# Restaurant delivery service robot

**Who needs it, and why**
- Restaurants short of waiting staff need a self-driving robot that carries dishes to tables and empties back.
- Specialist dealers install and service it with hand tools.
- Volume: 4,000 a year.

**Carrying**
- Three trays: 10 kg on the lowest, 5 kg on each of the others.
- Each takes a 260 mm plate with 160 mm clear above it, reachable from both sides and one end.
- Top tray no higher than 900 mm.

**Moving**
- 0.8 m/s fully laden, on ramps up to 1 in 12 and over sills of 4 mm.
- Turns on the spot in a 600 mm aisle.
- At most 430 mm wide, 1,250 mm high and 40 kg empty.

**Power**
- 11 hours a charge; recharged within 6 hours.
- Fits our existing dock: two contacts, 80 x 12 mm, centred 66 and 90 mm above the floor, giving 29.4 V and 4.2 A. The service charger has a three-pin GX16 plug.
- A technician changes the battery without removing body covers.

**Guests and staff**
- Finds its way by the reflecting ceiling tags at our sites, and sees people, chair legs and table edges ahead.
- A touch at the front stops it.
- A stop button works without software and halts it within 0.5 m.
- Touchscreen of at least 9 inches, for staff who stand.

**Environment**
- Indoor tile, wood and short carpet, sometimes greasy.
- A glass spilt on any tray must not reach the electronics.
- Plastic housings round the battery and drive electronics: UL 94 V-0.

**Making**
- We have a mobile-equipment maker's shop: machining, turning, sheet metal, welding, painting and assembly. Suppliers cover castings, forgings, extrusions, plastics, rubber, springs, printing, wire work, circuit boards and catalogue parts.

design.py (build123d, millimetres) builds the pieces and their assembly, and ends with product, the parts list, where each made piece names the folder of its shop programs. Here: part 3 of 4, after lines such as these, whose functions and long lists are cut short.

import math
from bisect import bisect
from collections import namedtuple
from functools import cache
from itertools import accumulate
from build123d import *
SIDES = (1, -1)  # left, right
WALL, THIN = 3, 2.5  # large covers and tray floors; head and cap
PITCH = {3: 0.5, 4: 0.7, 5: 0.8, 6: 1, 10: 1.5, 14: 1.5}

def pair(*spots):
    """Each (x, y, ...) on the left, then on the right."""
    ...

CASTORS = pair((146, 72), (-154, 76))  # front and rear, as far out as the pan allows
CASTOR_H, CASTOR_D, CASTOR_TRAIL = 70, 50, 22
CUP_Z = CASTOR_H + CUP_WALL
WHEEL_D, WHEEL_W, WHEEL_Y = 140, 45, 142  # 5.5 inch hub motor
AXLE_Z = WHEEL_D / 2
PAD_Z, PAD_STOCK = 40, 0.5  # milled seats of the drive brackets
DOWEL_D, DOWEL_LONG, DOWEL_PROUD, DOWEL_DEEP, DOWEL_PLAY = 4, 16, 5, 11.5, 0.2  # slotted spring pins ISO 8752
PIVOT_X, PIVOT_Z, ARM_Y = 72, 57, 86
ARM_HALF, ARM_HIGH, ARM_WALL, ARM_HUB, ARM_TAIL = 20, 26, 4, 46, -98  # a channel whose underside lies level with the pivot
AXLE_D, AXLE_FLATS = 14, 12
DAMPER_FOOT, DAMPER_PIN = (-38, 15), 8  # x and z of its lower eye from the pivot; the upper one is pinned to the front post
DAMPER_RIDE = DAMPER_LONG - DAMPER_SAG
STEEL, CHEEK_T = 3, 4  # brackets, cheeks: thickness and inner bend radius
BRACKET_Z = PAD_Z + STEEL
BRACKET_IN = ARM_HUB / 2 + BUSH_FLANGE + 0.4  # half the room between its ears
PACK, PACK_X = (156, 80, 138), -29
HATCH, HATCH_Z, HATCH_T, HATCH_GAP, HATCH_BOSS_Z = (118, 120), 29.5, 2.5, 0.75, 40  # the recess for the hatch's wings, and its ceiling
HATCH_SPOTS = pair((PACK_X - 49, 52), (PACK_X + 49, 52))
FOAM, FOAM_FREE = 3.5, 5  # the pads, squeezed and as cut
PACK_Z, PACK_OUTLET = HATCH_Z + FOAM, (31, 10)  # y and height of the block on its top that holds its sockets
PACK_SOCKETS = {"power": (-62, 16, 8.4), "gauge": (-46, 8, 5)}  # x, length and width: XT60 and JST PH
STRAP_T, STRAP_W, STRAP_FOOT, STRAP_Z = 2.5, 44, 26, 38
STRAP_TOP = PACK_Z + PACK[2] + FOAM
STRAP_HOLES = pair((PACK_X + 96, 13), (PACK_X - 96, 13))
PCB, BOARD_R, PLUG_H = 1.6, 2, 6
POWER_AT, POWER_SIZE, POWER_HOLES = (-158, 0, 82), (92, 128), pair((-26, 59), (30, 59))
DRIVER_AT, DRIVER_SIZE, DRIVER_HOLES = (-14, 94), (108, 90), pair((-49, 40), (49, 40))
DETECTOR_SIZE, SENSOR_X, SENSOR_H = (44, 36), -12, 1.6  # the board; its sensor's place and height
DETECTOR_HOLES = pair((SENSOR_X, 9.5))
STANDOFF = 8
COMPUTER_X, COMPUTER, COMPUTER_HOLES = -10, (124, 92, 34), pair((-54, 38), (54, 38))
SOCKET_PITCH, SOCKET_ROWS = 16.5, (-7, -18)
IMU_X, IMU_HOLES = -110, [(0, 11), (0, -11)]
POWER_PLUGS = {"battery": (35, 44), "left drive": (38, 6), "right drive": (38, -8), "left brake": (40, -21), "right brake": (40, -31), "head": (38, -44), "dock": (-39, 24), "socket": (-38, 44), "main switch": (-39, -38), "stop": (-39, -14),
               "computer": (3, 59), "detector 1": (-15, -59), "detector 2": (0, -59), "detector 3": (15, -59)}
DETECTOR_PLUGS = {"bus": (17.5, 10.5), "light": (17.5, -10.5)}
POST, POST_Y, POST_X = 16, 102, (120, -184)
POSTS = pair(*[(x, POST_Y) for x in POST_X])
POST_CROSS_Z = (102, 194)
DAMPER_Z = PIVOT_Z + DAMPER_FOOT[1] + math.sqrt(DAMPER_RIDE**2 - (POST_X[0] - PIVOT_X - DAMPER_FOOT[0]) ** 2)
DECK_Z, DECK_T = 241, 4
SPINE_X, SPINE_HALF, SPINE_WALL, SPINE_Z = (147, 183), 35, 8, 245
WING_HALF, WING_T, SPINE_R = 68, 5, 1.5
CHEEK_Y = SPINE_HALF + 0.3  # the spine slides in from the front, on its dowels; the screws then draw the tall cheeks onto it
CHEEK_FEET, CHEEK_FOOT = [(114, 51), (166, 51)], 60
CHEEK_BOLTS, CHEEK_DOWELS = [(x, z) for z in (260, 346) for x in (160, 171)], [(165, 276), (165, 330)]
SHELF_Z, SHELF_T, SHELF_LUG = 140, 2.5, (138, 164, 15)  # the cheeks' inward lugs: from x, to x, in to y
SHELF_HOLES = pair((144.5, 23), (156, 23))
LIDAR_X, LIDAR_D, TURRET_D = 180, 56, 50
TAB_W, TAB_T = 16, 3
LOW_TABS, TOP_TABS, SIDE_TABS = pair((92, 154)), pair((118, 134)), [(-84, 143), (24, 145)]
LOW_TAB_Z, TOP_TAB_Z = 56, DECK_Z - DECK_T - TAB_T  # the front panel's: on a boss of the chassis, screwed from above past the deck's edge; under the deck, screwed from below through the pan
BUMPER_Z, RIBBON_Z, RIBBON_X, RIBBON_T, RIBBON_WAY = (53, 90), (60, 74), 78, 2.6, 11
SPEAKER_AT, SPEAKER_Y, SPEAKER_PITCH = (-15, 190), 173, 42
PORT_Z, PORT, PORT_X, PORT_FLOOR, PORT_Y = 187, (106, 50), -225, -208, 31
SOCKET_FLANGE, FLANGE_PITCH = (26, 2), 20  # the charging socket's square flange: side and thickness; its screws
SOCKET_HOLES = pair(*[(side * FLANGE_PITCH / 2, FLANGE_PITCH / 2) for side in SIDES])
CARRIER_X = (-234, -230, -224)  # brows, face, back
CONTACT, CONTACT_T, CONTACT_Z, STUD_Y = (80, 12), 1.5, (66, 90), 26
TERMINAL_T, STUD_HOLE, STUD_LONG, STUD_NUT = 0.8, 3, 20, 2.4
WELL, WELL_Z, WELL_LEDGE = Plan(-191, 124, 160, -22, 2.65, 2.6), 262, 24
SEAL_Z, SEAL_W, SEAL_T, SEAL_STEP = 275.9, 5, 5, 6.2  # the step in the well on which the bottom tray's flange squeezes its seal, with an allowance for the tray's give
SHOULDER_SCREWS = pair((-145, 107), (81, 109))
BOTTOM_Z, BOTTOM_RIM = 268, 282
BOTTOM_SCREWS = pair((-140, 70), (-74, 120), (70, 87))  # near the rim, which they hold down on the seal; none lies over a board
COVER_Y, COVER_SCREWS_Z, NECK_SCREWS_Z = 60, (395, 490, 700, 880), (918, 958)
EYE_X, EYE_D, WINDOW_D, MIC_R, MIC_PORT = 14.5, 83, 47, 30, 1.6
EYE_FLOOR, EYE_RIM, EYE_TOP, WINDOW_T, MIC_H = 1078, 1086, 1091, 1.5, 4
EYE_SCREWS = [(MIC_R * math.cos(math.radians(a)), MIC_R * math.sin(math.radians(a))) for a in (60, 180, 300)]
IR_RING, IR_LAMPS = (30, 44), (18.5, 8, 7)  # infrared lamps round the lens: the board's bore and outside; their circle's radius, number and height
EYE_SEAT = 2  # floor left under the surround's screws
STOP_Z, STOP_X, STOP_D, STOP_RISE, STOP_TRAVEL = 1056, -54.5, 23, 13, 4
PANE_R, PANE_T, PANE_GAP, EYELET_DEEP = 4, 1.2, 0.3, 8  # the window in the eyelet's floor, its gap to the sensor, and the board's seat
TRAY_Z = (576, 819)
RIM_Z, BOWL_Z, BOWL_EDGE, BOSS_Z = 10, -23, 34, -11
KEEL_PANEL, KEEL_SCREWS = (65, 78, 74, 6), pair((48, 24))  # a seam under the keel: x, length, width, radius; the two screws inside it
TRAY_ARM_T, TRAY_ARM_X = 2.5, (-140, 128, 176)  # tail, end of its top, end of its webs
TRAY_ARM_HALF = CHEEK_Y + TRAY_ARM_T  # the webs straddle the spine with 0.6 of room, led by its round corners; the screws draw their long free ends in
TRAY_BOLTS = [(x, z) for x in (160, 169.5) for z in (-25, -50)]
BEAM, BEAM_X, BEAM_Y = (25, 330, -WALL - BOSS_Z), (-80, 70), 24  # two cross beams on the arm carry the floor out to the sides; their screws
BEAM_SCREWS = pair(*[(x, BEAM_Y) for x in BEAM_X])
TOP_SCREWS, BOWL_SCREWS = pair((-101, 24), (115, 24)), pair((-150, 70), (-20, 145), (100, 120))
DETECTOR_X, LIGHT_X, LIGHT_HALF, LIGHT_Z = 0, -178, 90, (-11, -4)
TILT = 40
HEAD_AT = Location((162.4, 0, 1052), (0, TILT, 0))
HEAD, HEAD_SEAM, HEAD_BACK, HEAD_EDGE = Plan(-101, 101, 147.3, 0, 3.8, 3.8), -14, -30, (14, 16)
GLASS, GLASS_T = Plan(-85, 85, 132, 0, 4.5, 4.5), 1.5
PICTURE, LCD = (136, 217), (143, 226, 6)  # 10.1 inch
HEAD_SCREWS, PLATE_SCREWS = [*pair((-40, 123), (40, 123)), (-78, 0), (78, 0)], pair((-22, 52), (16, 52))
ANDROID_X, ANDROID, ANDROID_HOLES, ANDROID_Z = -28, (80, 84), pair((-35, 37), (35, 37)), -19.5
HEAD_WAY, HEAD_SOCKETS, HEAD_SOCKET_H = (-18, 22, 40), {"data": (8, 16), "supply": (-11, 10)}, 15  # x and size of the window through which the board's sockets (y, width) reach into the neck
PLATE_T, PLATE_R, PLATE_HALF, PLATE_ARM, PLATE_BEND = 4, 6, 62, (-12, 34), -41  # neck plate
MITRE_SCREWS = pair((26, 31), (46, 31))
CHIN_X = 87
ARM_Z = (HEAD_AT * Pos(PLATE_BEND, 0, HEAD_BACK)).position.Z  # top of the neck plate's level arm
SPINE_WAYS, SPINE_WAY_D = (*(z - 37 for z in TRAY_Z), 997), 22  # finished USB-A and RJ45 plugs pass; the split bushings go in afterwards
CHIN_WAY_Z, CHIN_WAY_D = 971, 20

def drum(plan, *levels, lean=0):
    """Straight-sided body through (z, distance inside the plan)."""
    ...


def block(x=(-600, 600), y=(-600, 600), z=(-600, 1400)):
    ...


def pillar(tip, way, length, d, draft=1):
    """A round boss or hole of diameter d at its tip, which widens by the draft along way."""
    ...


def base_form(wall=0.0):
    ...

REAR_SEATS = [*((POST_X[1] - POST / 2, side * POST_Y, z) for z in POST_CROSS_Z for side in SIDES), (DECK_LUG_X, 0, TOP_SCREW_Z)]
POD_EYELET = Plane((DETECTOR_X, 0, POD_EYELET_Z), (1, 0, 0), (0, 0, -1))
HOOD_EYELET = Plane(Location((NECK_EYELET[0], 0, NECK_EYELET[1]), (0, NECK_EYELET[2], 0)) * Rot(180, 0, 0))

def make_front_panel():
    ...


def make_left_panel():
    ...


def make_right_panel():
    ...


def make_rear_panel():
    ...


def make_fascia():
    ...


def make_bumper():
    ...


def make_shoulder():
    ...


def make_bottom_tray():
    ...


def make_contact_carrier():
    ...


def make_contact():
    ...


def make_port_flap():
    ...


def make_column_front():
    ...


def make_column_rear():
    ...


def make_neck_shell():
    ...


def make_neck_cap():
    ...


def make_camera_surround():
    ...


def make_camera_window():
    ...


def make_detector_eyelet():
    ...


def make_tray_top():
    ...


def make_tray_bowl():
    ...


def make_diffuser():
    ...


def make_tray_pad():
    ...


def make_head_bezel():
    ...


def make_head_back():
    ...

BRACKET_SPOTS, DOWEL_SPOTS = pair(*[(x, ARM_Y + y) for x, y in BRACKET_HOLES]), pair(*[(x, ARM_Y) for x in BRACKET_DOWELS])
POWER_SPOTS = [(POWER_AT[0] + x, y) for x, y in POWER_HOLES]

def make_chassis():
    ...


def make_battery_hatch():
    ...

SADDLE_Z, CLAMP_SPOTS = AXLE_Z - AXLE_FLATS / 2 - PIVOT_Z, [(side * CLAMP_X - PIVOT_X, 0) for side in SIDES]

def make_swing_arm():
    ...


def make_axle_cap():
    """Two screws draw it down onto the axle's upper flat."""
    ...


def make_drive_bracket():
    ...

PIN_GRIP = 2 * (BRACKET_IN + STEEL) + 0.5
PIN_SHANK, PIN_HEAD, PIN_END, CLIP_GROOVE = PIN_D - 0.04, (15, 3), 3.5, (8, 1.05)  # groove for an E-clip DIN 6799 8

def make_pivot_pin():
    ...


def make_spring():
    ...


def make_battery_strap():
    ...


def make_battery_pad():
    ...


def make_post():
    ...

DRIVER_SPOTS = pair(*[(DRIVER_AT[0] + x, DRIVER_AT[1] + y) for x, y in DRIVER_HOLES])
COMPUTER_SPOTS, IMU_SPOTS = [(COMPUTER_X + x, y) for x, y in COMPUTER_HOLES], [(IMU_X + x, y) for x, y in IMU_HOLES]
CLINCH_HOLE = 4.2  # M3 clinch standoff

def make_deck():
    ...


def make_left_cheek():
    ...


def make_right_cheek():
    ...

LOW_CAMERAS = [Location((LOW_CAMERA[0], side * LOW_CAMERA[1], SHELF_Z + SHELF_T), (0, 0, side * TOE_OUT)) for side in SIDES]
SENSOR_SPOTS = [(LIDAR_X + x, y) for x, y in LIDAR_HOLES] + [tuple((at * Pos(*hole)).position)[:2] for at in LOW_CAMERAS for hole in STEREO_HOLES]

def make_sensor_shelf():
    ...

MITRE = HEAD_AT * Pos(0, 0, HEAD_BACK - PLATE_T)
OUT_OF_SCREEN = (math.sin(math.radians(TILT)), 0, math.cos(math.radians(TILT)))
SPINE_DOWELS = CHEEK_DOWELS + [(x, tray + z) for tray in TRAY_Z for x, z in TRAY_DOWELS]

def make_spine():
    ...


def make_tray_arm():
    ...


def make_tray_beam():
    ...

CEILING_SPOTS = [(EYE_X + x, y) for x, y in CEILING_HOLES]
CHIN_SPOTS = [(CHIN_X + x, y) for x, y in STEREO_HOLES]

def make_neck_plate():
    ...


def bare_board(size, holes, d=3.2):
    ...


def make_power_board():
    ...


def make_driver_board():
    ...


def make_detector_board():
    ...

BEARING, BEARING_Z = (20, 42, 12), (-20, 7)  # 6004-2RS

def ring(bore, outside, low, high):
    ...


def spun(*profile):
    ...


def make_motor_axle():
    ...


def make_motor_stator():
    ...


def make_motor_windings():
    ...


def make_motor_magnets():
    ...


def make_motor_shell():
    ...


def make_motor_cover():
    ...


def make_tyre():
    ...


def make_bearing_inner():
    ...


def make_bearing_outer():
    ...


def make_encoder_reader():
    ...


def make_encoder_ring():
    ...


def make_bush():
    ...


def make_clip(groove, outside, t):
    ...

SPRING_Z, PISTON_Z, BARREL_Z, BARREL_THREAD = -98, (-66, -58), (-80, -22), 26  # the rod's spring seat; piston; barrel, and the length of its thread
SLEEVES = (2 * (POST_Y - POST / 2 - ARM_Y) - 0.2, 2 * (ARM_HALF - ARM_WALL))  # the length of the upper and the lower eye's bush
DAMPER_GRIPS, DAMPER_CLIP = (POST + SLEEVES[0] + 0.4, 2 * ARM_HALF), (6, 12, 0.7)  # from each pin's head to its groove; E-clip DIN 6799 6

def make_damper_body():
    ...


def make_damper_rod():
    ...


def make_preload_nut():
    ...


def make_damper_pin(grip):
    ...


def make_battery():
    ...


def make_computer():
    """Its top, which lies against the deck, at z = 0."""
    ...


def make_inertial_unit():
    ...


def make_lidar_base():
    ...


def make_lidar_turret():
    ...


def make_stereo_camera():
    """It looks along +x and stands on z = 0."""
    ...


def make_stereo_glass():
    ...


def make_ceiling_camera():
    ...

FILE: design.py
def make_microphone_ring():
    with BuildPart() as board:
        with BuildSketch():
            Circle(MIC_R + 5)
            Circle(MIC_R - 6, mode=Mode.SUBTRACT)
            with Locations(EYE_SCREWS):
                Circle(3.2 / 2, mode=Mode.SUBTRACT)
        extrude(amount=PCB)
        with BuildSketch(Plane.XY.offset(PCB)):
            with PolarLocations(MIC_R, 6, start_angle=30):
                Circle(2)
        extrude(amount=MIC_H)
    return board.part


def make_infrared_ring():
    radius, count, high = IR_LAMPS
    with BuildPart() as lamps:
        add(ring(*IR_RING, 0, PCB))
        with PolarLocations(radius, count, start_angle=180 / count):
            add(spun((0, PCB), (1.9, PCB), (1.9, high - 1), (1, high), (0, high)))
    return lamps.part


def make_cover_glass():
    with BuildPart() as glass:
        add(drum(GLASS, (-GLASS_T, 0), (0, 0)))
        with BuildSketch():
            Rectangle(*PICTURE)
        extrude(amount=-GLASS_T, mode=Mode.SUBTRACT)
    return glass.part


def make_picture_area():
    with BuildPart() as area:
        with BuildSketch():
            Rectangle(*PICTURE)
        extrude(amount=-GLASS_T)
    return area.part


def make_display_panel():
    with BuildPart() as panel:
        with BuildSketch(Plane.XY.offset(-GLASS_T)):
            RectangleRounded(*LCD[:2], 3.5)
        extrude(amount=-LCD[2])
    return panel.part


def make_android_board():
    with BuildPart() as board:
        add(bare_board(ANDROID, ANDROID_HOLES))
        for x, y, long, wide, high in ((-6, 0, 32, 32, 6), (34, -24, 12, 14, 6), (-35, 0, 6, 30, 3), (-6, 30, 14, 12, 2), (-6, -30, 18, 10, 2)):  # heat sink, sockets, chips
            with Locations((x, y, PCB + high / 2)):
                Box(long, wide, high)
        for y, wide in HEAD_SOCKETS.values():  # RJ45 and 12 V, upright on its underside
            with Locations((HEAD_WAY[0] - ANDROID_X, y, -HEAD_SOCKET_H)):
                Box(wide, wide, HEAD_SOCKET_H, align=(Align.CENTER, Align.CENTER, Align.MIN))
                Box(wide - 4, wide - 4, 6, mode=Mode.SUBTRACT)
    return board.part


def make_antenna():
    with BuildPart() as foil:
        with BuildSketch():
            RectangleRounded(50, 14, 2)
        extrude(amount=0.6)
    return foil.part


def make_light_bar():
    with BuildPart() as bar:
        with BuildSketch():
            Rectangle(8, 140)
        extrude(amount=-1)
        with Locations([(-2, y, -2) for y in range(-63, 64, 14)]):
            Box(2, 4, 2)
    return bar.part


def make_ribbon_switch():
    with BuildPart() as ribbon:
        add(base_form(-RIBBON_T))
        add(block(x=(RIBBON_X, 300), z=RIBBON_Z), mode=Mode.INTERSECT)
        add(base_form(-0.1), mode=Mode.SUBTRACT)
    return ribbon.part


# Panel parts: the panel's front at z = 0


def make_stop_body():
    with BuildPart() as body:
        add(spun((4.05, 2), (10, 2), (10, 0), (8, 0), (8, -10), (7.6, -10), (7.6, -28), (0, -28), (0, -12), (4.05, -12)))
        with GridLocations(6, 7, 2, 2):
            with Locations((0, 0, -31)):
                Box(0.5, 2.8, 6)
    return body.part

def make_stop_head():
    return spun((0, STOP_RISE), (STOP_D / 2 - 0.8, STOP_RISE), (STOP_D / 2, STOP_RISE - 0.8), (STOP_D / 2, STOP_RISE - 3), (9.5, 2 + STOP_TRAVEL), (4, 2 + STOP_TRAVEL), (4, -7), (0, -7))


def make_service_port():
    with BuildPart() as port:
        with BuildSketch(Plane.XY.offset(-THIN)):
            SlotOverall(36, 11)
        extrude(amount=-10)
        with BuildSketch():
            Rectangle(14.6, 6.6)
        extrude(amount=-24)
        with BuildSketch():
            Rectangle(12.5, 5)
        extrude(amount=-9, mode=Mode.SUBTRACT)
        with Locations((14, 0, -THIN), (-14, 0, -THIN)):
            Hole(3 / 2, 8)
    return port.part


def make_plug():
    """Its lip is squeezed by a fifth in the screw's well, and keeps spills out."""
    return spun((0, 1), (6, 1), (6.5, 0), (5.1, 0), (5.1, -2), (5.5, -3), (5, -6), (3.8, -6), (3.8, 0), (0, 0))


def make_tray_seal():
    """At its free height; its ends are butted and glued."""
    outer = SEAL_STEP - SEAL_W - 0.2
    with BuildPart() as seal:
        add(drum(WELL, (SEAL_Z, outer), (SEAL_Z + SEAL_T, outer)))
        add(drum(WELL, (SEAL_Z - 1, outer + SEAL_W), (SEAL_Z + SEAL_T + 1, outer + SEAL_W)), mode=Mode.SUBTRACT)
    return seal.part


def make_grommet(d, bore, wall):
    r, lip = d / 2, 1.5
    return spun((bore / 2, lip), (r + 2, lip), (r + 2, 0), (r, 0), (r, -wall), (r + 1, -wall), (r - 0.5, -wall - lip), (bore / 2, -wall - lip))


def make_cable_clamp():
    """The cables run through it along x."""
    with BuildPart() as clamp:
        with BuildSketch():
            RectangleRounded(18, 18, 2)
        extrude(amount=1.5)
        with BuildSketch(Plane.YZ):
            with Locations((0, 7.5)):
                RectangleRounded(29, 14, 3)
                RectangleRounded(26, 11, 1.5, mode=Mode.SUBTRACT)
        extrude(amount=4, both=True)
    return clamp.part


# Fasteners: the face that bears on the work at z = 0


def hexagon(flats, low, high):
    with BuildPart() as part:
        with BuildSketch(Plane.XY.offset(low)):
            RegularPolygon(flats / 2, 6, major_radius=False)
        extrude(amount=high - low)
    return part.part


def cross(d, low, high):
    return block((-d / 2, d / 2), (-0.4, 0.4), (low, high)) + block((-0.4, 0.4), (-d / 2, d / 2), (low, high))


@cache
def make_screw(name):
    standard, size = name.split()
    d, long = map(float, size.lstrip("M").split("x"))
    r, tip = d / 2, [(d / 2, 0.12 * d - long), (0.38 * d, -long), (0, -long)]
    with BuildPart() as screw:
        if standard == "ISO4762":
            head, key = {4: (7, 3), 5: (8.5, 4), 6: (10, 5)}[d]
            add(spun((0, d), (head / 2 - 0.4, d), (head / 2, d - 0.4), (head / 2, 0), (r, 0), *tip))
            add(hexagon(key, 0.45 * d, d), mode=Mode.SUBTRACT)
        elif standard == "ISO7380":
            head, high = 1.9 * d - 0.9 * (d == 6), 0.55 * d
            add(spun((0, high), (0.4 * d, high), (0.45 * head, 0.4 * high), (head / 2, 0.15 * high), (head / 2, 0), (r, 0), *tip))
            add(hexagon({3: 2, 4: 2.5, 5: 3, 6: 4}[d], 0.4 * high, high), mode=Mode.SUBTRACT)
        elif standard == "ISO10642":
            add(spun((0, 0), (1.12 * d, 0), (r, -0.62 * d), *tip))
            add(hexagon({3: 2, 4: 2.5}[d], -0.44 * d, 0), mode=Mode.SUBTRACT)
        else:  # pan heads
            head, high = 0.94 * d, 0.82 * d
            point = [(r, 0.8 * d - long), (0.1 * d, -long), (0, -long)] if standard == "TAPPING" else tip
            add(spun((0, high), (0.6 * head, high), (head, 0.5 * high), (head, 0), (r, 0), *point))
            add(cross(d, 0.45 * high, high), mode=Mode.SUBTRACT)
    return screw.part


def make_nut(d, flats, high, collar=0.0):
    with BuildPart() as nut:
        add(hexagon(flats, 0, high))
        if collar:
            add(spun((0, high), (0.47 * flats, high), (0.4 * flats, high + collar), (0, high + collar)))
        Hole(d / 2)
    return nut.part


def make_standoff(long):
    return ring(3, CLINCH_HOLE, 0, long)


def make_dowel():
    """Its outer end at z = 0."""
    r, wall, lead = DOWEL_D / 2, 0.8, 0.75
    with BuildPart() as pin:
        add(spun((r - wall, 0), (r - wall / 2, 0), (r, -lead), (r, lead - DOWEL_LONG), (r - wall / 2, -DOWEL_LONG), (r - wall, -DOWEL_LONG)))
        add(block((-0.25, 0.25), (-DOWEL_D, 0)), mode=Mode.SUBTRACT)
    return pin.part


def make_ring_terminal():
    with BuildPart() as terminal:
        with BuildSketch():
            Circle(3)
            Rectangle(8, 3.6, align=(Align.MIN, Align.CENTER))
            Circle(3.2 / 2, mode=Mode.SUBTRACT)
        extrude(amount=TERMINAL_T)
        add(pillar((6, 0, 2.2), (1, 0, 0), 9, 4.2, 0))  # insulated barrel
    return terminal.part


def make_stud():
    return spun((0, 0), (1.5, 0), (1.5, STUD_LONG - 0.4), (1.15, STUD_LONG), (0, STUD_LONG))


# Catalogue units: sprung castor, loudspeaker, charging socket, main switch

CASTOR_W = 18  # tread width
CASTOR_HEAD = 36  # swivel head diameter
CASTOR_CUP = 4  # height of the head's fixed cup
CASTOR_T = 2  # sheet thickness of the fork
CASTOR_KING = 12  # diameter of the king pin
CASTOR_STEM = 10  # stem diameter
CASTOR_STEM_LONG = 20  # stem length above the head
CASTOR_HUB = 22  # room between the link's sides, the hub's length
CASTOR_AXLE = 6  # axle diameter
CASTOR_LOW = CASTOR_D / 2 - CASTOR_H  # height of the axle and of the link's pivot
CASTOR_PIVOT = -8  # the link's pivot, ahead of the king pin
CASTOR_SWING = (-3, 14)  # the link's travel in degrees: 1.5 mm down and 7 up at the wheel
CASTOR_PEG = (21, 53, 4)  # the fork's pegs that end it: distance and angle from the pivot, diameter
CASTOR_SPRING = (20, 22, -27)  # diameter, fitted length, height of its axis; the preload screw is set to the castor's share of the empty robot, 59 N in front and 14 behind
CASTOR_SEAT = CASTOR_PIVOT - CASTOR_T  # the link's face that bears on the spring
CASTOR_SPIGOT = (6, 6)  # length and diameter; one in each end of the spring's bore keeps it in when the wheel hangs free


def make_castor_head():
    down = (Align.CENTER, Align.CENTER, Align.MAX)
    with BuildPart() as head:
        Cylinder(CASTOR_HEAD / 2, CASTOR_CUP, align=down)
        fillet(head.edges().sort_by(Axis.Z)[-1], CASTOR_CUP * 0.5)
        Cylinder(CASTOR_KING / 2, CASTOR_CUP + CASTOR_T + 2.4, align=down)
        with Locations((0, 0, -CASTOR_CUP - CASTOR_T - 0.4)):
            Cylinder(CASTOR_KING / 2 + 2.5, 2, align=down)  # the king pin's riveted end, under the fork
        Cylinder(CASTOR_STEM / 2, CASTOR_STEM_LONG, align=(Align.CENTER, Align.CENTER, Align.MIN))
        chamfer(head.edges().sort_by(Axis.Z)[-1], 1)
    return head.part


def castor_peg(turn=0):
    reach, angle, _ = CASTOR_PEG
    return CASTOR_PIVOT + reach * math.cos(math.radians(angle - turn)), CASTOR_LOW + reach * math.sin(math.radians(angle - turn))


def make_castor_fork():
    top, inner = -CASTOR_CUP - 0.2, CASTOR_HUB / 2 + CASTOR_T + 0.2
    (d, long, z), wide = CASTOR_SPRING, 2 * (inner + CASTOR_T)
    wall = CASTOR_SEAT - long - 4
    with BuildPart() as fork:
        with BuildSketch(Plane.XY.offset(top)):
            Circle(CASTOR_HEAD / 2)
            Rectangle(24, wide)
        extrude(amount=-CASTOR_T)
        for side in SIDES:  # the legs reach down to the link's pivot and ahead to the spring's wall
            with BuildSketch(Plane.XZ.offset(side * (inner + CASTOR_T / 2))):
                Polygon((12, top), (-12, top), (-14, z + 13), (wall - CASTOR_T, z + 11), (wall - CASTOR_T, z - 11), (CASTOR_PIVOT - 3, CASTOR_LOW - 6), (CASTOR_PIVOT + 5, CASTOR_LOW - 5), (11, z - 4), align=None)
            extrude(amount=CASTOR_T / 2, both=True)
            add(pillar((castor_peg()[0], side * CASTOR_HUB / 2, castor_peg()[1]), (0, side, 0), CASTOR_T + 1, CASTOR_PEG[2], 0))
        add(block((wall - CASTOR_T, wall), (-wide / 2, wide / 2), (z - 11, z + 11)))
        add([pillar((wall - 6, 0, z), (1, 0, 0), 8, 6, 0), pillar((wall + 2, 0, z), (1, 0, 0), 2, d, 0)])  # preload screw and its plate
        add(pillar((CASTOR_SEAT - long, 0, z), (1, 0, 0), *CASTOR_SPIGOT, 0))
        with Locations(Location((CASTOR_PIVOT, 0, CASTOR_LOW), (90, 0, 0))):
            Cylinder(2.5, wide + 2)
        Cylinder(CASTOR_KING / 2 + 0.1, 2 * (CASTOR_CUP + CASTOR_T + 0.2), mode=Mode.SUBTRACT)
    return fork.part


def make_castor_link():
    (d, _, z), wide = CASTOR_SPRING, CASTOR_HUB + 2 * CASTOR_T
    with BuildPart() as link:
        for side in SIDES:
            with BuildSketch(Plane.XZ.offset(side * (CASTOR_HUB + CASTOR_T) / 2)):
                Polygon((CASTOR_SEAT, z + d / 2), (CASTOR_SEAT, z - d / 2), (CASTOR_PIVOT - 6, CASTOR_LOW), (CASTOR_PIVOT - 3, CASTOR_LOW - 6), (CASTOR_TRAIL + 4, CASTOR_LOW - 7), (CASTOR_TRAIL + 8, CASTOR_LOW + 1), (8, z + 6), align=None)
                with BuildLine():
                    slot = ThreePointArc(*(castor_peg(turn) for turn in (CASTOR_SWING[0], 0, CASTOR_SWING[1])))
                SlotArc(slot, CASTOR_PEG[2] + 0.04, mode=Mode.SUBTRACT)
                with Locations((CASTOR_PIVOT, CASTOR_LOW)):
                    Circle(2.55, mode=Mode.SUBTRACT)
            extrude(amount=CASTOR_T / 2, both=True)
        add(block((CASTOR_SEAT, CASTOR_PIVOT), (-wide / 2, wide / 2), (z - d / 2, z + d / 2 - 1)))
        add(pillar((CASTOR_SEAT, 0, z), (-1, 0, 0), *CASTOR_SPIGOT, 0))
        with Locations(Location((CASTOR_TRAIL, 0, CASTOR_LOW), (90, 0, 0))):
            Cylinder(CASTOR_AXLE * 0.85, wide + CASTOR_AXLE * 0.8)  # axle heads
            Cylinder(CASTOR_AXLE * 0.85, CASTOR_HUB, mode=Mode.SUBTRACT)
            Cylinder(CASTOR_AXLE / 2, CASTOR_HUB)
    return link.part


def make_castor_spring():
    return ring(6.5, CASTOR_SPRING[0], 0, CASTOR_SPRING[1])


def make_castor_wheel():
    with BuildPart() as wheel:
        with Locations(Location((CASTOR_TRAIL, 0, CASTOR_LOW), (90, 0, 0))):
            Cylinder(CASTOR_D / 2, CASTOR_W)
            fillet(wheel.edges().filter_by(GeomType.CIRCLE), CASTOR_W * 0.2)
            Cylinder(CASTOR_D * 0.37, CASTOR_W, mode=Mode.SUBTRACT)
            Cylinder(CASTOR_D * 0.37, CASTOR_W * 0.5)  # the wheel's web, set in from the tread
            Cylinder(CASTOR_AXLE * 1.15, CASTOR_HUB - 0.4)
            Cylinder(CASTOR_AXLE / 2 + 0.1, CASTOR_HUB, mode=Mode.SUBTRACT)
    return wheel.part


SPEAKER_W = 52  # frame's width, both ways
SPEAKER_DEEP = 32  # depth behind the flange
SPEAKER_CUT = 48  # cut-out
SPEAKER_HOLE = 3.4  # screw hole
SPEAKER_TRAY = 18  # basket depth
SPEAKER_MAG = 40  # magnet diameter
SPEAKER_MAG_T = 8  # magnet thickness
SPEAKER_MAG_ID = 20  # magnet's hole
SPEAKER_PLATE = 3  # thickness of each steel plate at the magnet


def make_speaker_frame():
    a, b = SPEAKER_CUT / 2 - 1.5, min(SPEAKER_MAG / 2 + 3, SPEAKER_CUT / 2 - 2)
    with BuildPart() as frame:
        with BuildSketch(Plane.XZ):  # 0.8 mm sheet, pressed to a bowl
            with BuildLine():
                Polyline((0, -SPEAKER_TRAY), (b, -SPEAKER_TRAY), (a + 0.9, 0), (a + 0.9, 0.8), (a, 0.8), (b - 0.9, -SPEAKER_TRAY + 0.8), (0, -SPEAKER_TRAY + 0.8), close=True)
            make_face()
        revolve(axis=Axis.Z)
        with PolarLocations((a + b) / 2, 4):
            with Locations((0, 0, -SPEAKER_TRAY * 0.48)):
                Box(12, SPEAKER_CUT * 0.42, SPEAKER_TRAY * 0.5, mode=Mode.SUBTRACT)  # windows behind the cone
        with BuildSketch():
            with BuildSketch(mode=Mode.PRIVATE) as rounds:
                Circle(SPEAKER_W / 2)
                with GridLocations(SPEAKER_PITCH, SPEAKER_PITCH, 2, 2):
                    Circle(SPEAKER_HOLE)
            make_hull(rounds.sketch.edges())
            Circle(a, mode=Mode.SUBTRACT)
            with GridLocations(SPEAKER_PITCH, SPEAKER_PITCH, 2, 2):
                Circle(SPEAKER_HOLE / 2, mode=Mode.SUBTRACT)
        extrude(amount=0.8)
        with Locations((0, 0, -SPEAKER_TRAY), (0, 0, -SPEAKER_TRAY - SPEAKER_PLATE - SPEAKER_MAG_T)):
            Cylinder(SPEAKER_MAG / 2 - 1, SPEAKER_PLATE, align=(Align.CENTER, Align.CENTER, Align.MAX))
        with Locations((0, 0, -SPEAKER_TRAY)):
            Cylinder(SPEAKER_MAG_ID / 2 - 2, SPEAKER_DEEP - SPEAKER_TRAY, align=(Align.CENTER, Align.CENTER, Align.MAX))  # the pole
    return frame.part


def make_speaker_magnet():
    with BuildPart() as magnet:
        with Locations((0, 0, -SPEAKER_TRAY - SPEAKER_PLATE)):
            Cylinder(SPEAKER_MAG / 2, SPEAKER_MAG_T, align=(Align.CENTER, Align.CENTER, Align.MAX))
            Cylinder(SPEAKER_MAG_ID / 2, SPEAKER_MAG_T, align=(Align.CENTER, Align.CENTER, Align.MAX), mode=Mode.SUBTRACT)
        chamfer(magnet.edges().filter_by(GeomType.CIRCLE), 0.5)
    return magnet.part


def make_speaker_cone():
    a, c, low, roll = SPEAKER_CUT / 2 - 1.5, SPEAKER_MAG_ID / 2 - 1.4, -SPEAKER_TRAY + 2.5, 0.08 * SPEAKER_W
    with BuildPart() as cone:
        with BuildSketch(Plane.XZ):  # edge, half-round roll, cone and dust cap: one curve drawn twice, 0.4 mm apart
            with BuildLine():
                for z in (0.8, 1.2):
                    Line((a + 1.5, z), (a - 0.5, z))
                    ThreePointArc((a - 0.5, z), (a - 0.5 - roll / 2, z + 0.35 * roll), (a - 0.5 - roll, z))
                    Line((a - 0.5 - roll, z), (c, low + z))
                    ThreePointArc((c, low + z), (c / 2, low + z + 0.26 * c), (0, low + z + 0.35 * c))
                Line((a + 1.5, 0.8), (a + 1.5, 1.2))
                Line((0, low + 0.35 * c + 0.8), (0, low + 0.35 * c + 1.2))
            make_face()
        revolve(axis=Axis.Z)
        with BuildSketch(Plane.XY.offset(0.8)):  # the card ring that holds the edge down
            Circle(SPEAKER_W / 2 - 0.5)
            Circle(a + 0.5, mode=Mode.SUBTRACT)
            with GridLocations(SPEAKER_PITCH, SPEAKER_PITCH, 2, 2):
                Circle(SPEAKER_HOLE, mode=Mode.SUBTRACT)
        extrude(amount=1.2)
    return cone.part


def make_speaker_terminals():
    inner = SPEAKER_MAG / 2 - 0.9
    long = min(SPEAKER_CUT / 2 - 0.8, SPEAKER_MAG / 2 + 8) - inner  # so that the tags pass the cut-out
    with BuildPart() as terminals:
        with Locations((0, -inner, -SPEAKER_TRAY)):
            Box(10, 2.8, 1, align=(Align.CENTER, Align.MAX, Align.MAX))  # fibre board under the bowl's floor
        with Locations((-3, -inner, -SPEAKER_TRAY - 1), (3, -inner, -SPEAKER_TRAY - 1)):
            Box(2.4, long, 0.5, align=(Align.CENTER, Align.MAX, Align.MAX))
    return terminals.part


GX_RING = 3  # pins on the circle
GX_PC = 7.6  # pins' circle
GX_PIND = 2  # pin diameter
GX_THREAD = 16  # thread, pitch 1 mm
GX_FRONT = 11.5  # from the panel to the front end
GX_REAR = 16  # diameter behind the flange
GX_BACK = 7.5  # from the panel's front to the insert's end
GX_CUP = 4.5  # length of the solder cups
GX_L = 23.5  # length overall
GX_INSIDE = 13.2  # bore for the plug


def make_socket_shell():
    with BuildPart() as shell:
        with BuildSketch(Plane.XY.offset(-GX_BACK)):
            Circle(GX_REAR / 2)
        extrude(amount=GX_BACK)
        with BuildSketch():
            RectangleRounded(SOCKET_FLANGE[0], SOCKET_FLANGE[0], 2)
            with Locations(SOCKET_HOLES):
                Circle(2.6 / 2, mode=Mode.SUBTRACT)
        extrude(amount=SOCKET_FLANGE[1])
        with BuildSketch():
            Circle(GX_THREAD / 2)
        extrude(amount=GX_FRONT)
        chamfer(shell.faces().sort_by(Axis.Z)[-1].edges(), 0.4)
        Cylinder(GX_INSIDE / 2, 3 * GX_L, mode=Mode.SUBTRACT)
        with Locations((0, GX_INSIDE / 2, 0)):  # the slot for the plug's key
            Box(2.2, 1.2, GX_FRONT + 1, align=(Align.CENTER, Align.CENTER, Align.MIN), mode=Mode.SUBTRACT)
    return shell.part


def make_socket_insert():
    with BuildPart() as insert:
        with Locations((0, 0, -GX_BACK)):
            Cylinder(GX_INSIDE / 2 - 0.03, GX_BACK + 1, align=(Align.CENTER, Align.CENTER, Align.MIN))
        with PolarLocations(GX_PC / 2, GX_RING, start_angle=90 + 180 / GX_RING):
            Cylinder(GX_PIND / 2 + 0.03, 3 * GX_L, mode=Mode.SUBTRACT)
    return insert.part


def make_socket_pins():
    with BuildPart() as pins:
        with BuildSketch(Plane.XY.offset(-GX_BACK - GX_CUP)):
            with PolarLocations(GX_PC / 2, GX_RING, start_angle=90 + 180 / GX_RING):
                Circle(GX_PIND / 2)
        extrude(amount=GX_L - 2)
        chamfer(pins.faces().group_by(Axis.Z)[-1].edges(), 0.2 * GX_PIND)
        with BuildSketch(Plane.XY.offset(-GX_BACK - GX_CUP)):  # hollow ends for the solder
            with PolarLocations(GX_PC / 2, GX_RING, start_angle=90 + 180 / GX_RING):
                Circle(0.32 * GX_PIND)
        extrude(amount=GX_CUP - 0.5, mode=Mode.SUBTRACT)
    return pins.part


SWITCH_BARREL = 19  # barrel thread, major diameter
SWITCH_HEAD = 22  # head diameter
SWITCH_HEAD_H = 2  # head height
SWITCH_BUTTON = 14.5  # button diameter
SWITCH_RAISE = 0.3  # how far the button stands above the head
SWITCH_TRAVEL = 2.5  # button travel
SWITCH_THREAD_L = 16  # threaded length behind the panel's front
SWITCH_DEPTH = 30  # depth behind the panel's front, without the tabs
SWITCH_TABS = [[-4.75, 0], [0, 0], [4.75, 0]]  # tabs' places, x and y
SWITCH_TAB_L = 7  # tab length
SWITCH_NUT = 22  # nut across flats
SWITCH_PANEL = 2  # panel thickness for which the nut is drawn


def make_switch_body():
    with BuildPart() as body:
        with Locations((0, 0, SWITCH_HEAD_H / 2)):
            Cylinder(SWITCH_HEAD / 2, SWITCH_HEAD_H)
        chamfer(body.edges().sort_by(Axis.Z)[-1], 0.8)
        with Locations((0, 0, -SWITCH_THREAD_L / 2)):
            Cylinder(SWITCH_BARREL / 2, SWITCH_THREAD_L)
        with Locations((0, 0, -SWITCH_DEPTH / 2)):
            Cylinder(SWITCH_BARREL / 2 - 1, SWITCH_DEPTH)  # plastic switch block
        with Locations(*[(x, y, -SWITCH_DEPTH - SWITCH_TAB_L / 2) for x, y in SWITCH_TABS]):
            Box(0.5, 2.8, SWITCH_TAB_L)
        with Locations(*[Location((x, y, -SWITCH_DEPTH - SWITCH_TAB_L + 2), (0, 90, 0)) for x, y in SWITCH_TABS]):
            Cylinder(0.6, 1, mode=Mode.SUBTRACT)
        with Locations((0, 0, SWITCH_HEAD_H - 2.6 - SWITCH_TRAVEL)):
            Cylinder(SWITCH_BUTTON / 2 + 0.1, 9, align=(Align.CENTER, Align.CENTER, Align.MIN), mode=Mode.SUBTRACT)
    return body.part


def make_switch_button():
    with BuildPart() as button:
        with Locations((0, 0, SWITCH_HEAD_H - 2.5)):
            Cylinder(SWITCH_BUTTON / 2, 2.5 + SWITCH_RAISE, align=(Align.CENTER, Align.CENTER, Align.MIN))
        fillet(button.edges().sort_by(Axis.Z)[-1], 0.25)
    return button.part


def make_switch_nut():
    with BuildPart() as nut:
        with BuildSketch(Plane.XY.offset(-SWITCH_PANEL)):
            RegularPolygon(SWITCH_NUT / 2, 6, major_radius=False)
            Circle(SWITCH_BARREL / 2 + 0.04, mode=Mode.SUBTRACT)
        extrude(amount=-3)
    return nut.part


# Places

UP, DOWN, FORE, AFT, LEFT, RIGHT = (0, 0, 1), (0, 0, -1), (1, 0, 0), (-1, 0, 0), (0, 1, 0), (0, -1, 0)
INTO_SCREEN = tuple(-v for v in OUT_OF_SCREEN)
HANDS = ((1, "left"), (-1, "right"))
FLIP = Rot(180, 0, 0)


def seat(at, way, across=None):
    """The place of a part whose z points along way."""
    return Plane(origin=at, x_dir=across, z_dir=way).location


def seats(spots, z, way=UP, on=Pos()):
    return [on * seat((x, y, z), way) for x, y in spots]


def placed(shape, places):
    return [at * shape for at in places]


def point(place, *at):
    return [round(v, 2) for v in (place * Pos(*at)).position]


WHEELS = [Location((0, side * WHEEL_Y, AXLE_Z), (-90 * side, 0, 0)) for side in SIDES]
ARMS = [Pos(PIVOT_X, side * ARM_Y, PIVOT_Z) for side in SIDES]
PINS = [seat((PIVOT_X, side * (ARM_Y - BRACKET_IN - STEEL), PIVOT_Z), (0, -side, 0), DOWN) for side in SIDES]
DOWELS = [*seats(DOWEL_SPOTS, PAD_Z + DOWEL_PROUD), *(seat((x, side * (SPINE_HALF + DOWEL_PROUD), z), (0, side, 0), FORE) for side in SIDES for x, z in SPINE_DOWELS)]
DAMPER_LEAN = math.degrees(math.asin((POST_X[0] - PIVOT_X - DAMPER_FOOT[0]) / DAMPER_RIDE))
DAMPERS = [Location((POST_X[0], side * ARM_Y, DAMPER_Z), (0, DAMPER_LEAN, 0)) for side in SIDES]
UPPER_PINS = [seat((POST_X[0], side * (ARM_Y - SLEEVES[0] / 2 - 0.1), DAMPER_Z), (0, -side, 0), DOWN) for side in SIDES]
LOWER_PINS = [at * seat((DAMPER_FOOT[0], side * (0.1 - ARM_HALF), DAMPER_FOOT[1]), (0, -side, 0), DOWN) for at, side in zip(ARMS, SIDES)]
TRAYS = [Pos(0, 0, z) for z in TRAY_Z]
DRIVERS = [Location((DRIVER_AT[0], side * DRIVER_AT[1], DECK_Z - STANDOFF), turn) for side, turn in zip(SIDES, ((180, 0, 0), (0, 180, 0)))]
EYELETS = [*(at * POD_EYELET.location for at in TRAYS), HOOD_EYELET.location * Pos(0, 0, 0.6)]
DETECTORS = [at * Pos(-SENSOR_X, 0, -EYELET_DEEP - PCB) for at in EYELETS]
CAMERAS = [*LOW_CAMERAS, MITRE * Pos(CHIN_X, 0, 0) * FLIP]
SPEAKERS = [seat((SPEAKER_AT[0], side * (SPEAKER_Y - 0.8), SPEAKER_AT[1]), (0, side, 0), (side, 0, 0)) for side in SIDES]
CASTOR_SEATS = [seat((x, y, CASTOR_H), UP, AFT) for x, y in CASTORS]
STOP_AT, SWITCH_AT = seat((STOP_X, 0, STOP_Z), AFT, LEFT), seat((PORT_FLOOR, -PORT_Y, PORT_Z), AFT, LEFT)
SOCKET_AT, SERVICE_AT = seat((PORT_FLOOR, PORT_Y, PORT_Z), AFT, LEFT), seat((PORT_FLOOR, 0, PORT_Z), AFT, UP)
LIDAR_AT, COMPUTER_AT, ANDROID_AT = Pos(LIDAR_X, 0, SHELF_Z + SHELF_T), Pos(COMPUTER_X, 0, DECK_Z - DECK_T), HEAD_AT * Pos(ANDROID_X, 0, ANDROID_Z)
STUDS = [(side * STUD_Y, z) for z in CONTACT_Z for side in SIDES]
STUD_X = CARRIER_X[2] + WALL  # the panel's inside; each terminal is clamped between two nuts, metal to metal
TERMINALS = [seat((STUD_X + STUD_NUT, y, z), FORE, UP) * Rot(0, 0, turn) for (y, z), turn in zip(STUDS[1:3], (-30, 0))]
GROMMETS = [seat((SPINE_X[0], 0, z), AFT) for z in SPINE_WAYS]
LEAD_X, LEAD_Y = -48, 47  # the motors' leads make a loop for the arms' travel, then climb beside the battery
CLAMPS = [Pos(PACK_X + side * 45, -13, STRAP_TOP + STRAP_T) for side in SIDES]
ANTENNA_AT = HEAD_AT * Pos(0, -92, HEAD_BACK + THIN)
TRUNK_Z, LANE_X = (STRAP_TOP + STRAP_T + 7.5, 221), 165

# Each set of screws: its standard and its places. Machine screws in chassis, frame and spine are set with medium thread locker
SCREWS = {
    "Post screw": ("ISO4762 M6x16", seats(POSTS, CASTOR_H, DOWN)),
    "Bracket screw": ("ISO7380 M6x12", seats(BRACKET_SPOTS, BRACKET_Z)),
    "Clamp screw": ("ISO4762 M5x25", [at for arm in ARMS for at in seats(CLAMP_SPOTS, 0, DOWN, arm)]),
    "Hatch screw": ("ISO7380 M5x12", seats(HATCH_SPOTS, HATCH_Z - HATCH_T, DOWN)),
    "Strap screw": ("ISO4762 M5x10", seats(STRAP_HOLES, STRAP_Z + STRAP_T)),
    "Power board screw": ("ISO7045 M3x8", seats(POWER_SPOTS, POWER_AT[2] + PCB)),
    "Cheek screw": ("ISO4762 M6x12", seats(pair(*CHEEK_FEET), CUP_Z + CHEEK_T)),
    "Sensor screw": ("ISO7045 M3x8", seats(SENSOR_SPOTS, SHELF_Z, DOWN)),
    "Shelf screw": ("ISO7380 M4x8", seats(SHELF_HOLES, SHELF_Z + SHELF_T)),
    "Driver screw": ("ISO7045 M3x6", seats(DRIVER_SPOTS, DECK_Z - STANDOFF - PCB, DOWN)),
    "Computer screw": ("ISO7380 M4x10", seats(COMPUTER_SPOTS, DECK_Z)),
    "Inertial unit screw": ("ISO7045 M3x10", seats(IMU_SPOTS, DECK_Z)),
    "Deck screw": ("ISO7380 M6x16", seats(POSTS, DECK_Z)),
    "Spine screw": ("ISO4762 M5x12", [seat((x, side * (CHEEK_Y + CHEEK_T), z), (0, side, 0)) for side in SIDES for x, z in CHEEK_BOLTS]),
    "Speaker screw": ("TAPPING 2.9x9.5", [at * Pos(a * SPEAKER_PITCH / 2, b * SPEAKER_PITCH / 2, 0) * FLIP for at in SPEAKERS for a in SIDES for b in SIDES]),
    "Front panel screw": ("ISO7380 M4x10", seats(LOW_TABS, LOW_TAB_Z + TAB_T) + seats(TOP_TABS, TOP_TAB_Z, DOWN)),
    "Panel screw": ("ISO7380 M4x8", seats(pair(*SIDE_TABS), DECK_Z + TAB_T)),
    "Service port screw": ("ISO7045 M3x8", [SERVICE_AT * Pos(side * 14, 0, 0) for side in SIDES]),
    "Socket screw": ("TAPPING 2.2x6.5", seats(SOCKET_HOLES, SOCKET_FLANGE[1], UP, SOCKET_AT)),
    "Rear panel screw": ("ISO7380 M4x12", [seat((x - WALL, y, z), AFT) for x, y, z in REAR_SEATS]),
    "Fascia screw": ("ISO7380 M4x12", [seat((POST_X[0] + POST / 2 + WALL, side * POST_Y, POST_CROSS_Z[1]), FORE) for side in SIDES]),
    "Shoulder screw": ("ISO7380 M4x8", seats(SHOULDER_SCREWS, DECK_Z + WALL)),
    "Bottom tray screw": ("ISO7380 M4x8", seats(BOTTOM_SCREWS, DECK_Z + WALL)),
    "Cover screw": ("TAPPING 4.2x19", [seat((SPINE_X[1] - WING_T - WALL, side * COVER_Y, z), AFT) for z in (*COVER_SCREWS_Z, *NECK_SCREWS_Z) for side in SIDES]),
    "Tray arm screw": ("ISO4762 M5x10", [seat((x, side * TRAY_ARM_HALF, tray + z), (0, side, 0)) for side in SIDES for tray in TRAY_Z for x, z in TRAY_BOLTS]),
    "Beam screw": ("ISO4762 M5x10", [at for tray in TRAYS for at in seats(BEAM_SCREWS, BOSS_Z - TRAY_ARM_T, DOWN, tray)]),
    "Detector screw": ("TAPPING 2.2x6.5", [at for board in DETECTORS for at in seats(DETECTOR_HOLES, 0, DOWN, board)]),
    "Tray top screw": ("TAPPING 3.5x9.5", [at for tray in TRAYS for at in seats(TOP_SCREWS, BOSS_Z - TRAY_ARM_T, DOWN, tray)]),
    "Bowl screw": ("TAPPING 3.5x9.5", [at for tray in TRAYS for at in seats(BOWL_SCREWS, BOSS_Z - THIN, DOWN, tray)]),
    "Keel screw": ("TAPPING 3.5x13", [at for tray in TRAYS for at in seats(KEEL_SCREWS, BOSS_Z - TRAY_ARM_T - THIN, DOWN, tray)]),
    "Chin camera screw": ("ISO10642 M3x10", seats(CHIN_SPOTS, PLATE_T - 0.09, UP, MITRE)),
    "Ceiling camera screw": ("ISO7045 M3x10", seats(CEILING_SPOTS, ARM_Z - PLATE_T, DOWN)),
    "Neck plate screw": ("ISO10642 M4x12", seats(MITRE_SCREWS, PLATE_T - 0.12, UP, MITRE)),
    "Surround screw": ("TAPPING 2.9x9.5", seats(EYE_SCREWS, EYE_FLOOR - EYE_SEAT, DOWN, Pos(EYE_X, 0, 0))),
    "Android board screw": ("TAPPING 2.9x9.5", seats(ANDROID_HOLES, PCB, UP, ANDROID_AT)),
    "Bezel screw": ("TAPPING 2.9x9.5", seats(HEAD_SCREWS, HEAD_SEAM - THIN, DOWN, HEAD_AT)),
    "Head screw": ("TAPPING 3.5x13", seats(PLATE_SCREWS, 0, DOWN, MITRE)),
}


def screws(name):
    standard, places = SCREWS[name]
    return placed(make_screw(standard), places)


def n(name, *numbers):
    """Names of copies; without numbers, a whole set of screws."""
    return [f"{name}-{k}" for k in numbers or range(1, len(SCREWS[name][1]) + 1)]


def each(number, *names):
    return [f"{name}-{number}" for name in names]


def put(copies, way, travel=25):
    return {"put": copies, "from": list(way), "travel": travel}


def group(name, first, *steps):
    return {"group": name, "steps": [{"put": first}, *steps]}


def made(material, finish, **more):
    return {"material": material, "finish": finish, **more}


def unit(name, material, finish, grams, **more):
    return {"bought": name, "material": material, "finish": finish, "grams": grams, **more}


def thread(d, start, end, male=False, pitch=None):
    return {"male": male, "d": d, "pitch": pitch or PITCH[d], "from": list(start), "to": list(end)}


def sockets(d, spots, depth, z=0):
    return [thread(d, (x, y, z), (x, y, z + depth)) for x, y in spots]


def cable(d, colour, *corners, start="frame"):
    """Straight runs from corner to corner, joined by bends of 3.6 diameters' radius."""
    spots = [Vector(at) for at in corners]
    ways = [(b - a).normalized() for a, b in zip(spots, spots[1:])]
    through = [(spots[0], ways[0])]
    for at, before, after in zip(spots[1:], ways, ways[1:]):
        reach = 3.6 * d * math.tan(math.radians(before.get_angle(after) / 2))
        through += [(at - before * reach, before), (at + after * reach, after)]
    through.append((spots[-1], ways[-1]))
    return {"d": d, "finish": f"{colour} rubber", "through": [["frame" if k else start, [round(v, 2) for v in at], [round(v, 3) for v in way]] for k, (at, way) in enumerate(through)]}


def power_plug(name, z):
    """Out of a plug of the power board, straight up to z."""
    x, y, low = point(Pos(*POWER_AT), *POWER_PLUGS[name], PCB + PLUG_H)
    return [(x, y, low), (x, y, z)]


def hanging_plug(board, spot, z):
    """From z straight up into a plug of a board that hangs face down."""
    x, y, top = point(board, *spot, PCB + PLUG_H)
    return [(x, y, z), (x, y, top)]


def pack_socket(name, z):
    """From z straight down into a socket on the battery."""
    x, y = PACK_X + PACK_SOCKETS[name][0], PACK_OUTLET[0]
    return [(x, y, z), (x, y, PACK_Z + PACK[2] + PACK_OUTLET[1] - PLUG_H)]


def computer_port(way, column, row, x):
    """Out of a socket of the computer, level as far as x."""
    start = point(COMPUTER_AT, way * (COMPUTER[0] / 2 - 2), column * SOCKET_PITCH, SOCKET_ROWS[row])
    return [start, (x, *start[1:])]


def trunk(x, y):
    """Forward between battery and computer, then over the lidar's slot to the foot of the spine."""
    return [(x, y, TRUNK_Z[0]), (88, y, TRUNK_Z[0]), (120, y, TRUNK_Z[1]), (LANE_X, y, TRUNK_Z[1])]


def riser(y, top):
    """Up a lane inside the spine, and across to where the cable leaves it."""
    return [(LANE_X, y, top[2] - 90), (*top[:2], top[2] - 40), top]

def into_head(lane, way, socket):
    """Up the spine and out into the neck, where it is plugged into the head while the neck shell is off."""
    y, z = HEAD_SOCKETS[socket][0], SPINE_WAYS[2] + 3
    mouth = point(HEAD_AT, HEAD_WAY[0], y, ANDROID_Z - HEAD_SOCKET_H + 3)
    return [*riser(lane, (169, way, z)), (mouth[0] - (mouth[2] - z) * math.tan(math.radians(TILT)), y, z), mouth]


def detector_plug(board, name, run):
    """Along a detector board's plane into a plug at its front edge, from so far ahead."""
    return [point(board, DETECTOR_SIZE[0] / 2 - 1 + x, DETECTOR_PLUGS[name][1], PCB + 2.2) for x in (run, 0)]


if __name__ == "__main__":
    assembly = Compound(children=[
        Pos() * make_chassis(),  # Chassis-1
        *placed(make_post(), seats(POSTS, CUP_Z)),  # Post
        *placed(make_castor_head(), CASTOR_SEATS),  # Castor head
        *placed(make_castor_fork(), CASTOR_SEATS),  # Castor fork
        *placed(make_castor_link(), CASTOR_SEATS),  # Castor link
        *placed(make_castor_spring(), [at * seat((CASTOR_SEAT, 0, CASTOR_SPRING[2]), AFT) for at in CASTOR_SEATS]),  # Castor spring
        *placed(make_castor_wheel(), CASTOR_SEATS),  # Castor wheel
        *placed(make_nut(10, 16, 8.4, 3), seats(CASTORS, CUP_Z)),  # Castor nut
        *placed(make_drive_bracket(), seats(pair((0, ARM_Y)), PAD_Z)),  # Drive bracket
        *placed(make_dowel(), DOWELS),  # Dowel
        *placed(make_swing_arm(), ARMS),  # Swing arm
        *placed(make_bush(), [at * seat((0, way * side * ARM_HUB / 2, 0), (0, way * side, 0)) for at, side in zip(ARMS, SIDES) for way in SIDES]),  # Pivot bush
        *placed(make_pivot_pin(), PINS),  # Pivot pin
        *placed(make_clip(CLIP_GROOVE[0], 16, 1), [at * Pos(0, 0, -PIN_GRIP - 1.02) for at in PINS]),  # Pivot clip
        *placed(make_damper_body(), DAMPERS),  # Damper body
        *placed(make_damper_rod(), DAMPERS),  # Damper rod
        *placed(make_spring(), [at * Pos(0, 0, SPRING_Z) for at in DAMPERS]),  # Spring
        *placed(make_preload_nut(), DAMPERS),  # Preload nut
        *placed(make_damper_pin(DAMPER_GRIPS[0]), UPPER_PINS),  # Upper damper pin
        *placed(make_damper_pin(DAMPER_GRIPS[1]), LOWER_PINS),  # Lower damper pin
        *placed(make_clip(*DAMPER_CLIP), [at * Pos(0, 0, -grip - DAMPER_CLIP[2] - 0.02) for pins, grip in zip((UPPER_PINS, LOWER_PINS), DAMPER_GRIPS) for at in pins]),  # Damper clip
        *placed(make_motor_axle(), WHEELS),  # Motor axle
        *placed(make_motor_stator(), WHEELS),  # Motor stator
        *placed(make_motor_windings(), WHEELS),  # Motor windings
        *placed(make_encoder_reader(), WHEELS),  # Encoder reader
        *placed(make_bearing_inner(), [at * Pos(0, 0, z) for at in WHEELS for z in BEARING_Z]),  # Motor bearing inner ring
        *placed(make_bearing_outer(), [at * Pos(0, 0, z) for at in WHEELS for z in BEARING_Z]),  # Motor bearing outer ring
        *placed(make_encoder_ring(), WHEELS),  # Encoder ring
        *placed(make_motor_magnets(), WHEELS),  # Motor magnets
        *placed(make_motor_shell(), WHEELS),  # Motor shell
        *placed(make_motor_cover(), WHEELS),  # Motor cover
        *placed(make_tyre(), WHEELS),  # Tyre
        *placed(make_axle_cap(), seats(pair((0, ARM_Y)), AXLE_Z + AXLE_FLATS / 2)),  # Axle cap
        Pos(PACK_X, 0, HATCH_Z - HATCH_T) * make_battery_hatch(),  # Battery hatch-1
        *placed(make_battery_pad(), [Pos(PACK_X, 0, z) for z in (HATCH_Z, STRAP_TOP - FOAM_FREE)]),  # Battery pad
        Pos(PACK_X, 0, PACK_Z) * make_battery(),  # Battery-1
        Pos(PACK_X, 0, 0) * make_battery_strap(),  # Battery strap-1
        *placed(make_cable_clamp(), CLAMPS),  # Cable clamp
        Pos(*POWER_AT) * make_power_board(),  # Power board-1
        Pos() * make_left_cheek(),  # Left cheek-1
        Pos() * make_right_cheek(),  # Right cheek-1
        Pos(0, 0, SHELF_Z) * make_sensor_shelf(),  # Sensor shelf-1
        LIDAR_AT * make_lidar_base(),  # Lidar base-1
        LIDAR_AT * make_lidar_turret(),  # Lidar turret-1
        *placed(make_stereo_camera(), CAMERAS),  # Stereo camera
        *placed(make_stereo_glass(), CAMERAS),  # Stereo camera glass
        Pos(0, 0, DECK_Z - DECK_T) * make_deck(),  # Deck-1
        *placed(make_standoff(STANDOFF), seats(DRIVER_SPOTS, DECK_Z, DOWN)),  # Standoff
        *placed(make_driver_board(), DRIVERS),  # Driver board
        COMPUTER_AT * make_computer(),  # Navigation computer-1
        Pos(IMU_X, 0, DECK_Z - DECK_T) * make_inertial_unit(),  # Inertial unit-1
        Pos() * make_spine(),  # Spine-1
        *placed(make_grommet(SPINE_WAY_D, SPINE_WAY_D - 4, SPINE_WALL), GROMMETS),  # Grommet
        seat((SPINE_X[1], 0, CHIN_WAY_Z), FORE) * make_grommet(CHIN_WAY_D, CHIN_WAY_D - 4, WING_T),  # Chin grommet-1
        Pos() * make_front_panel(),  # Front panel-1
        Pos() * make_ribbon_switch(),  # Bumper switch-1
        Pos() * make_bumper(),  # Bumper-1
        Pos() * make_fascia(),  # Fascia-1
        Pos() * make_left_panel(),  # Left panel-1
        Pos() * make_right_panel(),  # Right panel-1
        *placed(make_speaker_frame(), SPEAKERS),  # Speaker frame
        *placed(make_speaker_magnet(), SPEAKERS),  # Speaker magnet
        *placed(make_speaker_cone(), SPEAKERS),  # Speaker cone
        *placed(make_speaker_terminals(), SPEAKERS),  # Speaker terminals
        Pos() * make_rear_panel(),  # Rear panel-1
        Pos() * make_contact_carrier(),  # Contact carrier-1
        *placed(make_contact(), [seat((CARRIER_X[1], 0, z), AFT, LEFT) for z in CONTACT_Z]),  # Charging contact
        *placed(make_stud(), [seat((CARRIER_X[1] - CONTACT_T, y, z), FORE) for y, z in STUDS]),  # Contact stud
        *placed(make_ring_terminal(), TERMINALS),  # Ring terminal
        *placed(make_nut(3, 5.5, STUD_NUT), [seat((STUD_X, y, z), FORE) for y, z in STUDS] + [at * Pos(0, 0, TERMINAL_T) for at in TERMINALS]),  # Contact nut
        SWITCH_AT * make_switch_body(),  # Main switch-1
        SWITCH_AT * make_switch_button(),  # Main switch button-1
        SWITCH_AT * Pos(0, 0, SWITCH_PANEL - THIN) * make_switch_nut(),  # Main switch nut-1
        SOCKET_AT * make_socket_shell(),  # Charging socket-1
        SOCKET_AT * make_socket_insert(),  # Charging socket insert-1
        SOCKET_AT * make_socket_pins(),  # Charging socket pins-1
        SERVICE_AT * make_service_port(),  # Service port-1
        Pos() * make_port_flap(),  # Port flap-1
        Pos() * make_shoulder(),  # Shoulder-1
        Pos() * make_tray_seal(),  # Tray seal-1
        Pos() * make_bottom_tray(),  # Bottom tray-1
        *placed(make_plug(), seats(BOTTOM_SCREWS, BOTTOM_Z)),  # Hole plug
        Pos() * make_column_front(),  # Column front-1
        Pos() * make_column_rear(),  # Column rear-1
        *placed(make_tray_arm(), TRAYS),  # Tray arm
        *placed(make_tray_beam(), [at * Pos(x, 0, BOSS_Z) for at in TRAYS for x in BEAM_X]),  # Tray beam
        *placed(make_tray_top(), TRAYS),  # Tray top
        *placed(make_tray_bowl(), TRAYS),  # Tray bowl
        *placed(make_tray_pad(), TRAYS),  # Tray pad
        *placed(make_diffuser(), TRAYS),  # Diffuser
        *placed(make_light_bar(), [at * Pos(LIGHT_X, 0, -WALL) for at in TRAYS]),  # Light bar
        *placed(make_detector_board(), DETECTORS),  # Detector board
        *placed(make_detector_eyelet(), EYELETS),  # Detector eyelet
        Pos() * make_neck_plate(),  # Neck plate-1
        Pos(EYE_X, 0, ARM_Z) * make_ceiling_camera(),  # Ceiling camera-1
        Pos() * make_neck_cap(),  # Neck cap-1
        Pos(EYE_X, 0, EYE_FLOOR) * make_microphone_ring(),  # Microphone ring-1
        Pos(EYE_X, 0, EYE_FLOOR) * make_infrared_ring(),  # Infrared ring-1
        Pos(EYE_X, 0, 0) * make_camera_surround(),  # Camera surround-1
        Pos(EYE_X, 0, EYE_TOP - WINDOW_T) * make_camera_window(),  # Camera window-1
        Pos() * make_neck_shell(),  # Neck shell-1
        STOP_AT * make_stop_body(),  # Stop button body-1
        STOP_AT * make_stop_head(),  # Stop button head-1
        STOP_AT * ring(16, 20, -THIN - 4, -THIN),  # Stop button nut-1
        HEAD_AT * make_head_back(),  # Head back-1
        ANDROID_AT * make_android_board(),  # Android board-1
        ANTENNA_AT * make_antenna(),  # Antenna-1
        HEAD_AT * make_head_bezel(),  # Head bezel-1
        HEAD_AT * make_cover_glass(),  # Touchscreen glass-1
        HEAD_AT * make_picture_area(),  # Touchscreen picture-1
        HEAD_AT * make_display_panel(),  # Touchscreen panel-1
        *screws("Post screw"),  # Post screw
        *screws("Bracket screw"),  # Bracket screw
        *screws("Clamp screw"),  # Clamp screw
        *screws("Hatch screw"),  # Hatch screw
        *screws("Strap screw"),  # Strap screw
        *screws("Power board screw"),  # Power board screw
        *screws("Cheek screw"),  # Cheek screw
        *screws("Sensor screw"),  # Sensor screw
        *screws("Shelf screw"),  # Shelf screw
        *screws("Driver screw"),  # Driver screw
        *screws("Computer screw"),  # Computer screw
        *screws("Inertial unit screw"),  # Inertial unit screw
        *screws("Deck screw"),  # Deck screw
        *screws("Spine screw"),  # Spine screw
        *screws("Speaker screw"),  # Speaker screw
        *screws("Front panel screw"),  # Front panel screw
        *screws("Panel screw"),  # Panel screw
        *screws("Service port screw"),  # Service port screw
        *screws("Socket screw"),  # Socket screw
        *screws("Rear panel screw"),  # Rear panel screw
        *screws("Fascia screw"),  # Fascia screw
        *screws("Shoulder screw"),  # Shoulder screw
        *screws("Bottom tray screw"),  # Bottom tray screw
        *screws("Cover screw"),  # Cover screw
        *screws("Tray arm screw"),  # Tray arm screw
        *screws("Beam screw"),  # Beam screw
        *screws("Detector screw"),  # Detector screw
        *screws("Tray top screw"),  # Tray top screw
        *screws("Bowl screw"),  # Bowl screw
        *screws("Keel screw"),  # Keel screw
        *screws("Chin camera screw"),  # Chin camera screw
        *screws("Ceiling camera screw"),  # Ceiling camera screw
        *screws("Neck plate screw"),  # Neck plate screw
        *screws("Surround screw"),  # Surround screw
        *screws("Android board screw"),  # Android board screw
        *screws("Bezel screw"),  # Bezel screw
        *screws("Head screw"),  # Head screw
    ])

    WHITE, DARK, BLACK = "white paint", "#383838 plastic", "#1c1c1c plastic"
    HUB_MOTOR = "hub servo motor 5.5 inch, 24 V 150 W, 5 N m, 1024-line encoder"
    CASTOR, SPEAKER = "sprung swivel castor 50 x 18, M10 x 20, 40 kg, polyurethane spring with preload screw, travel 9", "full-range loudspeaker 52 x 52 x 32, 4 ohm, 5 W"
    DAMPER = "oil damper for a coil-over spring, 130 between eyes of 8, stroke 10, 3 N s/mm, rubber end stops, preload nut M20 x 1"
    LIDAR, STEREO_NAME, SCREEN = "lidar, time of flight, 20 m, 5 V 2.5 W", "stereo depth camera, USB, 5 V 1.5 W", "touchscreen 10.1 inch, 1280 x 800, bonded cover glass, 3 W"
    STOP, SWITCH, SOCKET = "emergency stop button 16 mm, 23 mm head, twist release, 2 NC", "panel push button 19 mm, latching, flush, 5 A", "GX aviation connector, 16 mm panel socket with square flange, 3 pins, 125 V, 7 A"
